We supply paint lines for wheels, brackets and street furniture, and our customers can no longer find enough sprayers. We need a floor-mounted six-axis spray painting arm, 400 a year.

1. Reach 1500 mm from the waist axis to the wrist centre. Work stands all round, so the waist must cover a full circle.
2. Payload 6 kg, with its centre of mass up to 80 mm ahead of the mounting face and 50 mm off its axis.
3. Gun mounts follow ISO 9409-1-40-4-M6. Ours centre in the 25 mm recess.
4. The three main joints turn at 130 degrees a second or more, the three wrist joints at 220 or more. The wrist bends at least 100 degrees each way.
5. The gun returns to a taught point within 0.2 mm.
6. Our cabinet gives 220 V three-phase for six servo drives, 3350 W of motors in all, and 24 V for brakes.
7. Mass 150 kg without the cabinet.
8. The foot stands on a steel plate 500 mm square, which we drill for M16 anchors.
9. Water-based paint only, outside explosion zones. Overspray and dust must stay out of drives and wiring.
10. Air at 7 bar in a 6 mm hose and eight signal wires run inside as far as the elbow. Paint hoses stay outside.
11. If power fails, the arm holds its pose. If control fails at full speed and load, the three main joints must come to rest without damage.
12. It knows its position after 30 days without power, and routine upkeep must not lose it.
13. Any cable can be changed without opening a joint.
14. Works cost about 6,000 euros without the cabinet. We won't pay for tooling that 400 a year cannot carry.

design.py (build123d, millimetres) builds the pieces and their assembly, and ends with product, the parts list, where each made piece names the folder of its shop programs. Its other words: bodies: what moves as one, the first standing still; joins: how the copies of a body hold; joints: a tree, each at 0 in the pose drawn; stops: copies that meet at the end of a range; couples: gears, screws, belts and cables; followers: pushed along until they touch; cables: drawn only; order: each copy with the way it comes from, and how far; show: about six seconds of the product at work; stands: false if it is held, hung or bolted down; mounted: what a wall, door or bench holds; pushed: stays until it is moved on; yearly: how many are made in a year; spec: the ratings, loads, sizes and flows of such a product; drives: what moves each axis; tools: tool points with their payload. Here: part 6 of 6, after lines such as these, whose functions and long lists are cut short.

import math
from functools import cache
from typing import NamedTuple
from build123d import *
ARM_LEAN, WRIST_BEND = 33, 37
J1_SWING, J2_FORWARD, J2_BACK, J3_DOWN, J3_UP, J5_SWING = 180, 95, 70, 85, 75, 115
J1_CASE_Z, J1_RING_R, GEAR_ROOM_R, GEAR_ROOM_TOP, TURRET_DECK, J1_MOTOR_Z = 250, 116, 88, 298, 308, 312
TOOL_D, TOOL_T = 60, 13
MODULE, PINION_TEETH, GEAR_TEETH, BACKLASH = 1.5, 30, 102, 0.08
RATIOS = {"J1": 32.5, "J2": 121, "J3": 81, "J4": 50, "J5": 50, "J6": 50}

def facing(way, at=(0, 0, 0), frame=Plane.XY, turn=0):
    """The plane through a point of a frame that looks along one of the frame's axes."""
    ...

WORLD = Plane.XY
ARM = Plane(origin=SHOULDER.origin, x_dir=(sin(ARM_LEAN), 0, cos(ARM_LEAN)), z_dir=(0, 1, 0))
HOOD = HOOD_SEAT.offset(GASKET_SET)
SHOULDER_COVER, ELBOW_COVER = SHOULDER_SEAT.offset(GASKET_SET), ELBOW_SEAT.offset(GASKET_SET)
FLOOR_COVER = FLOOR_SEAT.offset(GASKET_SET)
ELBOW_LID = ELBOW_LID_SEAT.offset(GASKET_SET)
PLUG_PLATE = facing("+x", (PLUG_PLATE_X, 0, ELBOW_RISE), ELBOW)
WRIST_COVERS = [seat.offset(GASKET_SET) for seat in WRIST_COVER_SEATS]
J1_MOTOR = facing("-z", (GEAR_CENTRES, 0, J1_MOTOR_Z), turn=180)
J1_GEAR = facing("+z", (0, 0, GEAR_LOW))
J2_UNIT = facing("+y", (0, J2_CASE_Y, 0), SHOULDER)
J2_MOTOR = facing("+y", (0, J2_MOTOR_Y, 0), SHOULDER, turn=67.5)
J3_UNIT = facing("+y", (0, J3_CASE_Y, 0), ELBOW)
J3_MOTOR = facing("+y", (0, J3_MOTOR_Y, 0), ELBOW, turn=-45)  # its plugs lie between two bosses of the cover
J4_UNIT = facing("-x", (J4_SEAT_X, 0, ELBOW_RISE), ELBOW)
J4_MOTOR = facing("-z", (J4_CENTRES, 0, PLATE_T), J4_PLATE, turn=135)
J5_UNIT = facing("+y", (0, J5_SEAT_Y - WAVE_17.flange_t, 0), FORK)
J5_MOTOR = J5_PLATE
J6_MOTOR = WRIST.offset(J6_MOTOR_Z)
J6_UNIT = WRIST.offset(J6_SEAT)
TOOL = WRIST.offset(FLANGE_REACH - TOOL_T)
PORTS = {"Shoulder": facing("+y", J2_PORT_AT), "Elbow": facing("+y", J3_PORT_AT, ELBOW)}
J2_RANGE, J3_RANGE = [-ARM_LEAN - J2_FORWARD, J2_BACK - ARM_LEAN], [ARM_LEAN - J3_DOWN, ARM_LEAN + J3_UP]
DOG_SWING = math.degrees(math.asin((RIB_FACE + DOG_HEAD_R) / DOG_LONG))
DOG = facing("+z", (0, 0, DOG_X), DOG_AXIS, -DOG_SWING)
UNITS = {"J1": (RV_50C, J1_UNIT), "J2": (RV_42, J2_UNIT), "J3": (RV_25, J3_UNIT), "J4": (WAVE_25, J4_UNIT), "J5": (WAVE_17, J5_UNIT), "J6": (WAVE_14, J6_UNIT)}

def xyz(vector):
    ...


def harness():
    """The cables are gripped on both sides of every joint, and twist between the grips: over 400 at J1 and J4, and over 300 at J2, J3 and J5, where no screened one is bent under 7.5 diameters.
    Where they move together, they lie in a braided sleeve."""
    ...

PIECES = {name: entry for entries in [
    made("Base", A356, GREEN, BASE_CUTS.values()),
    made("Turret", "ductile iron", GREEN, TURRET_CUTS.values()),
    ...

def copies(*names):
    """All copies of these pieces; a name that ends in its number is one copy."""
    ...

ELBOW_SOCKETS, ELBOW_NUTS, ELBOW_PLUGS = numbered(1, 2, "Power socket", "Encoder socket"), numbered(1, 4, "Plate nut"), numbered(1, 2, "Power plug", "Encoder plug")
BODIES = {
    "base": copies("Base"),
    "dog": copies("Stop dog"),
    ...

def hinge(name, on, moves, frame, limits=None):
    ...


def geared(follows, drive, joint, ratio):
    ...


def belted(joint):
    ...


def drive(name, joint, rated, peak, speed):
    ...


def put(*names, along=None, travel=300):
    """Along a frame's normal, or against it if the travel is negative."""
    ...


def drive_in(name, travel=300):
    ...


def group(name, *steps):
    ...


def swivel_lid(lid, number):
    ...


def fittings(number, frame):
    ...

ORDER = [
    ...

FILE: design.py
    group("plug plate", put("Plug plate"), put(*ELBOW_SOCKETS, along=PLUG_PLATE, travel=30), put(*ELBOW_NUTS, along=PLUG_PLATE, travel=-30)),
    put("@plug plate", along=PLUG_PLATE, travel=120), drive_in("Plug plate screw", 120), put("Lead grommet-1", *ELBOW_PLUGS, along=PLUG_PLATE, travel=120),
    group("elbow lid", put("Elbow lid"), *fittings(2, ELBOW_LID)),
    put("Elbow gasket", along=ELBOW_LID, travel=60), put("@elbow lid", along=ELBOW_LID, travel=60), drive_in("Elbow lid screw", 60),
    put("Floor gasket", along=FLOOR_COVER, travel=40), put("Floor cover", along=FLOOR_COVER, travel=40), drive_in("Floor cover screw", 40),
    put("Hood gasket", along=HOOD, travel=80), put("Hood", along=HOOD, travel=80), drive_in("Hood screw", 80),
    *[step for place, frame in (("Shoulder", SHOULDER_COVER), ("Elbow", ELBOW_COVER))
      for step in (put(f"{place} cover gasket", along=frame, travel=130), put(f"{place} cover", along=frame, travel=130), drive_in(f"{place} cover screw", 130))],
    swivel_lid("Root lid", 1), swivel_lid("Arm lid", 2), put("Root gasket", "Middle gasket", "Arm gasket", along=ARM, travel=60),
    *[put(lid, along=ARM, travel=60) for lid in ("@root lid", "Middle lid", "@arm lid")], put("Root lid screw", "Middle lid screw", "Top lid screw", along=ARM, travel=100),
    {"put": copies("Shoulder conduit", "Elbow conduit"), "in_place": "threaded"},
    *[step for k, (frame, side) in enumerate(zip(WRIST_COVERS, ("Near", "Far")))
      for step in (put(f"Wrist gasket-{k + 1}", along=frame, travel=60), put(f"Wrist cover-{k + 1}", along=frame, travel=60), drive_in(f"{side} cover screw", 60))],
]

STROKE = {"shoulder": -58, "elbow": 34, "bend": 20}

product = {
    "name": "Six-axis spray painting arm, 1500 mm, 6 kg",
    "yearly": 400,
    "pieces": PIECES,
    "bodies": BODIES,
    "joins": [["J1 seal-1", "Turret-1", "press"], ["J4 seal-1", "Elbow housing-1", "press"], ["Dog pin-1", "Base-1", "press"],
              *[[f"{joint} dowel-1", f"{joint} reducer output-1", "press"] for joint in UNITS], ["Ring dowel-1", "J4 hub-1", "press"], ["Fork dowel-1", "Forearm tube-1", "press"],
              ["Lead grommet-1", "Plug plate-1", "press"], ["Lead grommet-2", "Fork-1", "press"], ["Trunnion grommet-1", "Trunnion-1", "press"],
              ["J2 seal-1", "Upper arm-1", "press"], ["J3 seal-1", "Upper arm-1", "press"], *[[f"Trunk grommet-{k}", f"Swivel elbow-{k}", "press"] for k in (1, 2)],
              *[[f"{joint} conduit-1", f"{end}-{k + 1}", "clamp"] for k, joint in enumerate(PORTS) for end in ("Conduit flange", "Swivel elbow")]],
    "joints": [
        hinge("waist", "base", "turret", WORLD.offset(J1_CASE_Z), [-J1_SWING, J1_SWING]),
        hinge("shoulder", "turret", "upper arm", J2_UNIT, J2_RANGE),
        hinge("elbow", "upper arm", "elbow", J3_UNIT, J3_RANGE),
        hinge("roll", "elbow", "forearm", J4_UNIT, [-180, 180]),
        hinge("bend", "forearm", "wrist", J5_UNIT, [WRIST_BEND - J5_SWING, WRIST_BEND + J5_SWING]),
        hinge("twist", "wrist", "flange", J6_UNIT, [-360, 360]),
        hinge("J1 input", "turret", "J1 input", J1_GEAR),
        hinge("J1 motor", "turret", "J1 rotor", facing("-z", frame=J1_MOTOR)),
        hinge("J2 motor", "turret", "J2 rotor", J2_MOTOR),
        hinge("J3 motor", "elbow", "J3 rotor", J3_MOTOR),
        hinge("J4 input", "elbow", "J4 input", J4_UNIT),
        hinge("J4 motor", "elbow", "J4 rotor", J4_MOTOR),
        hinge("J5 input", "forearm", "J5 input", J5_UNIT),
        hinge("J5 motor", "forearm", "J5 rotor", facing("-z", frame=J5_MOTOR)),
        hinge("J6 motor", "wrist", "J6 rotor", J6_MOTOR),
        hinge("dog", "base", "dog", DOG, [0, round(2 * DOG_SWING, 2)]),
    ],
    "stops": [{"joint": "dog", "at": round(2 * DOG_SWING * k, 2), "between": ["Stop dog-1", f"Waist buffer-{k + 1}"]} for k in (0, 1)],
    "followers": [{"joint": "dog", "between": ["Stop dog-1", "Turret-1"], "pushed": True}],
    "couples": [
        geared("J1 input", "waist", "J1", -RATIOS["J1"]),
        {"follows": "J1 motor", "drive": "J1 input", "ratio": -GEAR_TEETH / PINION_TEETH, "between": copies("Pinion", "Centre gear")},
        geared("J2 motor", "shoulder", "J2", RATIOS["J2"]),
        geared("J3 motor", "elbow", "J3", -RATIOS["J3"]),
        geared("J4 input", "roll", "J4", -RATIOS["J4"]), belted("J4"),
        geared("J5 input", "bend", "J5", -RATIOS["J5"]), belted("J5"),
        geared("J6 motor", "twist", "J6", -RATIOS["J6"]),
    ],
    # Motor torque x ratio x 0.8 (RV) or 0.7 (strain wave), three times that at peak, or the reducer's own limit if lower. Roll and elbow reach their speed at 3125 and 3010 rpm.
    "drives": [drive("waist", "J1", 210, 630, 163), drive("shoulder", "J2", 412, 1029, 148), drive("elbow", "J3", 155, 464, 223),
               drive("roll", "J4", 25, 75, 250), drive("bend", "J5", 15, 34, 270), drive("twist", "J6", 7, 23, 337)],
    "tools": [{"on": "Tool flange-1", "at": xyz(TOOL.offset(TOOL_T).origin), "payload_kg": 6}],

    # The cabinet (380 V, not part of the arm) holds the main breaker, six drives that trip on overload, the fused 24 V supply, the brake relays and a two-channel stop relay that cuts the drives and drops the brakes.
    # Each motor has a screened power cable and a screened encoder cable of its own: torsion cable for 450 degrees a metre each way, of fine-wire cores with thin ETFE insulation.
    # Cables 5 to 14 end in the plug bracket under the hood. Leads 15 to 24 plug in there and run to the elbow, and leads 25 to 28 from the plug plate to the wrist; power, encoder and user plugs have three codings.
    # Rail 220 V three-phase, from each drive by the power connector (16 A): J1 4.5 A (13 peak) in cable 1 and J3 in 5 and 15, 4 x 0.75 mm2; J2 8 A (24 peak, two contacts a phase) in cable 3, 4 x 1.5 mm2;
    #   J4 1.4 A in 7 and 17, J5 1.1 A in 9, 19 and 25, J6 1.1 A in 11 and 21, all 4 x 0.75 mm2, and in 27, 3 x 0.25 mm2 with an earth of 0.75.
    # Rail 24 V 3 A, from one relay for each brake, in two more cores of its motor's cable: J2 0.9 A, 0.5 mm2; J1 and J3 0.5 A, J4 to J6 0.3 A, 0.25 mm2 (0.14 in lead 27).
    # Rail 5 V 0.2 A and RS-485, from each drive's encoder input by the encoder connector, 3 pairs of 0.14 mm2: J1 in cable 2, J2 in 4, J3 in 6 and 16, J4 in 8 and 18, J5 in 10, 20 and 26, J6 in 12, 22 and 28.
    # Rail 3.6 V 0.4 mA, from the battery board by lead 29 to the encoder connector and on in the encoder cables, keeps the turn counts; the lead is long enough to take the battery lid off.
    # User signals, 24 V 0.5 A, 8 x 0.14 mm2: base socket, cables 13 and 23, elbow socket. Hoses 14 and 24 take 7 bar air to the elbow.
    # Earth: lead 30 to the base, lead 31 (2.5 mm2) to the upper arm; turret, elbow, fork and wrist by the earth cores of the motors that are screwed to their bare seats, 0.1 ohm to the wrist.
    # Gaskets, lip seals and V-rings shut out dust and spray, and no cable way opens into a seam. The arm has no explosion protection: it is for water-based paint, outside zoned areas.
    # Paint and gun are the user's: the gun goes on the tool flange, and its hoses are clipped along the outside.
    "cables": harness(),
    "order": ORDER,
    "show": [
        {"move": {**STROKE, "waist": -35, "roll": 0, "twist": 0}, "seconds": 1.4},
        {"move": {"waist": 35, "roll": 40, "twist": 90}, "seconds": 1.2},
        {"move": {"shoulder": -70, "elbow": 24, "bend": 60}, "seconds": 0.6},
        {"move": {"waist": -35, "roll": -40, "twist": -90}, "seconds": 1.2},
        {"move": {"shoulder": -40, "elbow": 45, "bend": 100, "waist": 0, "roll": 0, "twist": 290}, "seconds": 1.2},
        {"move": {"shoulder": 0, "elbow": 0, "bend": 0, "twist": 0}, "seconds": 1.2},
    ],
    "stands": False,
    "mounted": ["Base-1"],
    "spec": {"grams": 150000, "volts": 220, "watts": 3350, "mates": [["Tool flange-1", "PCD 40"]]},
}
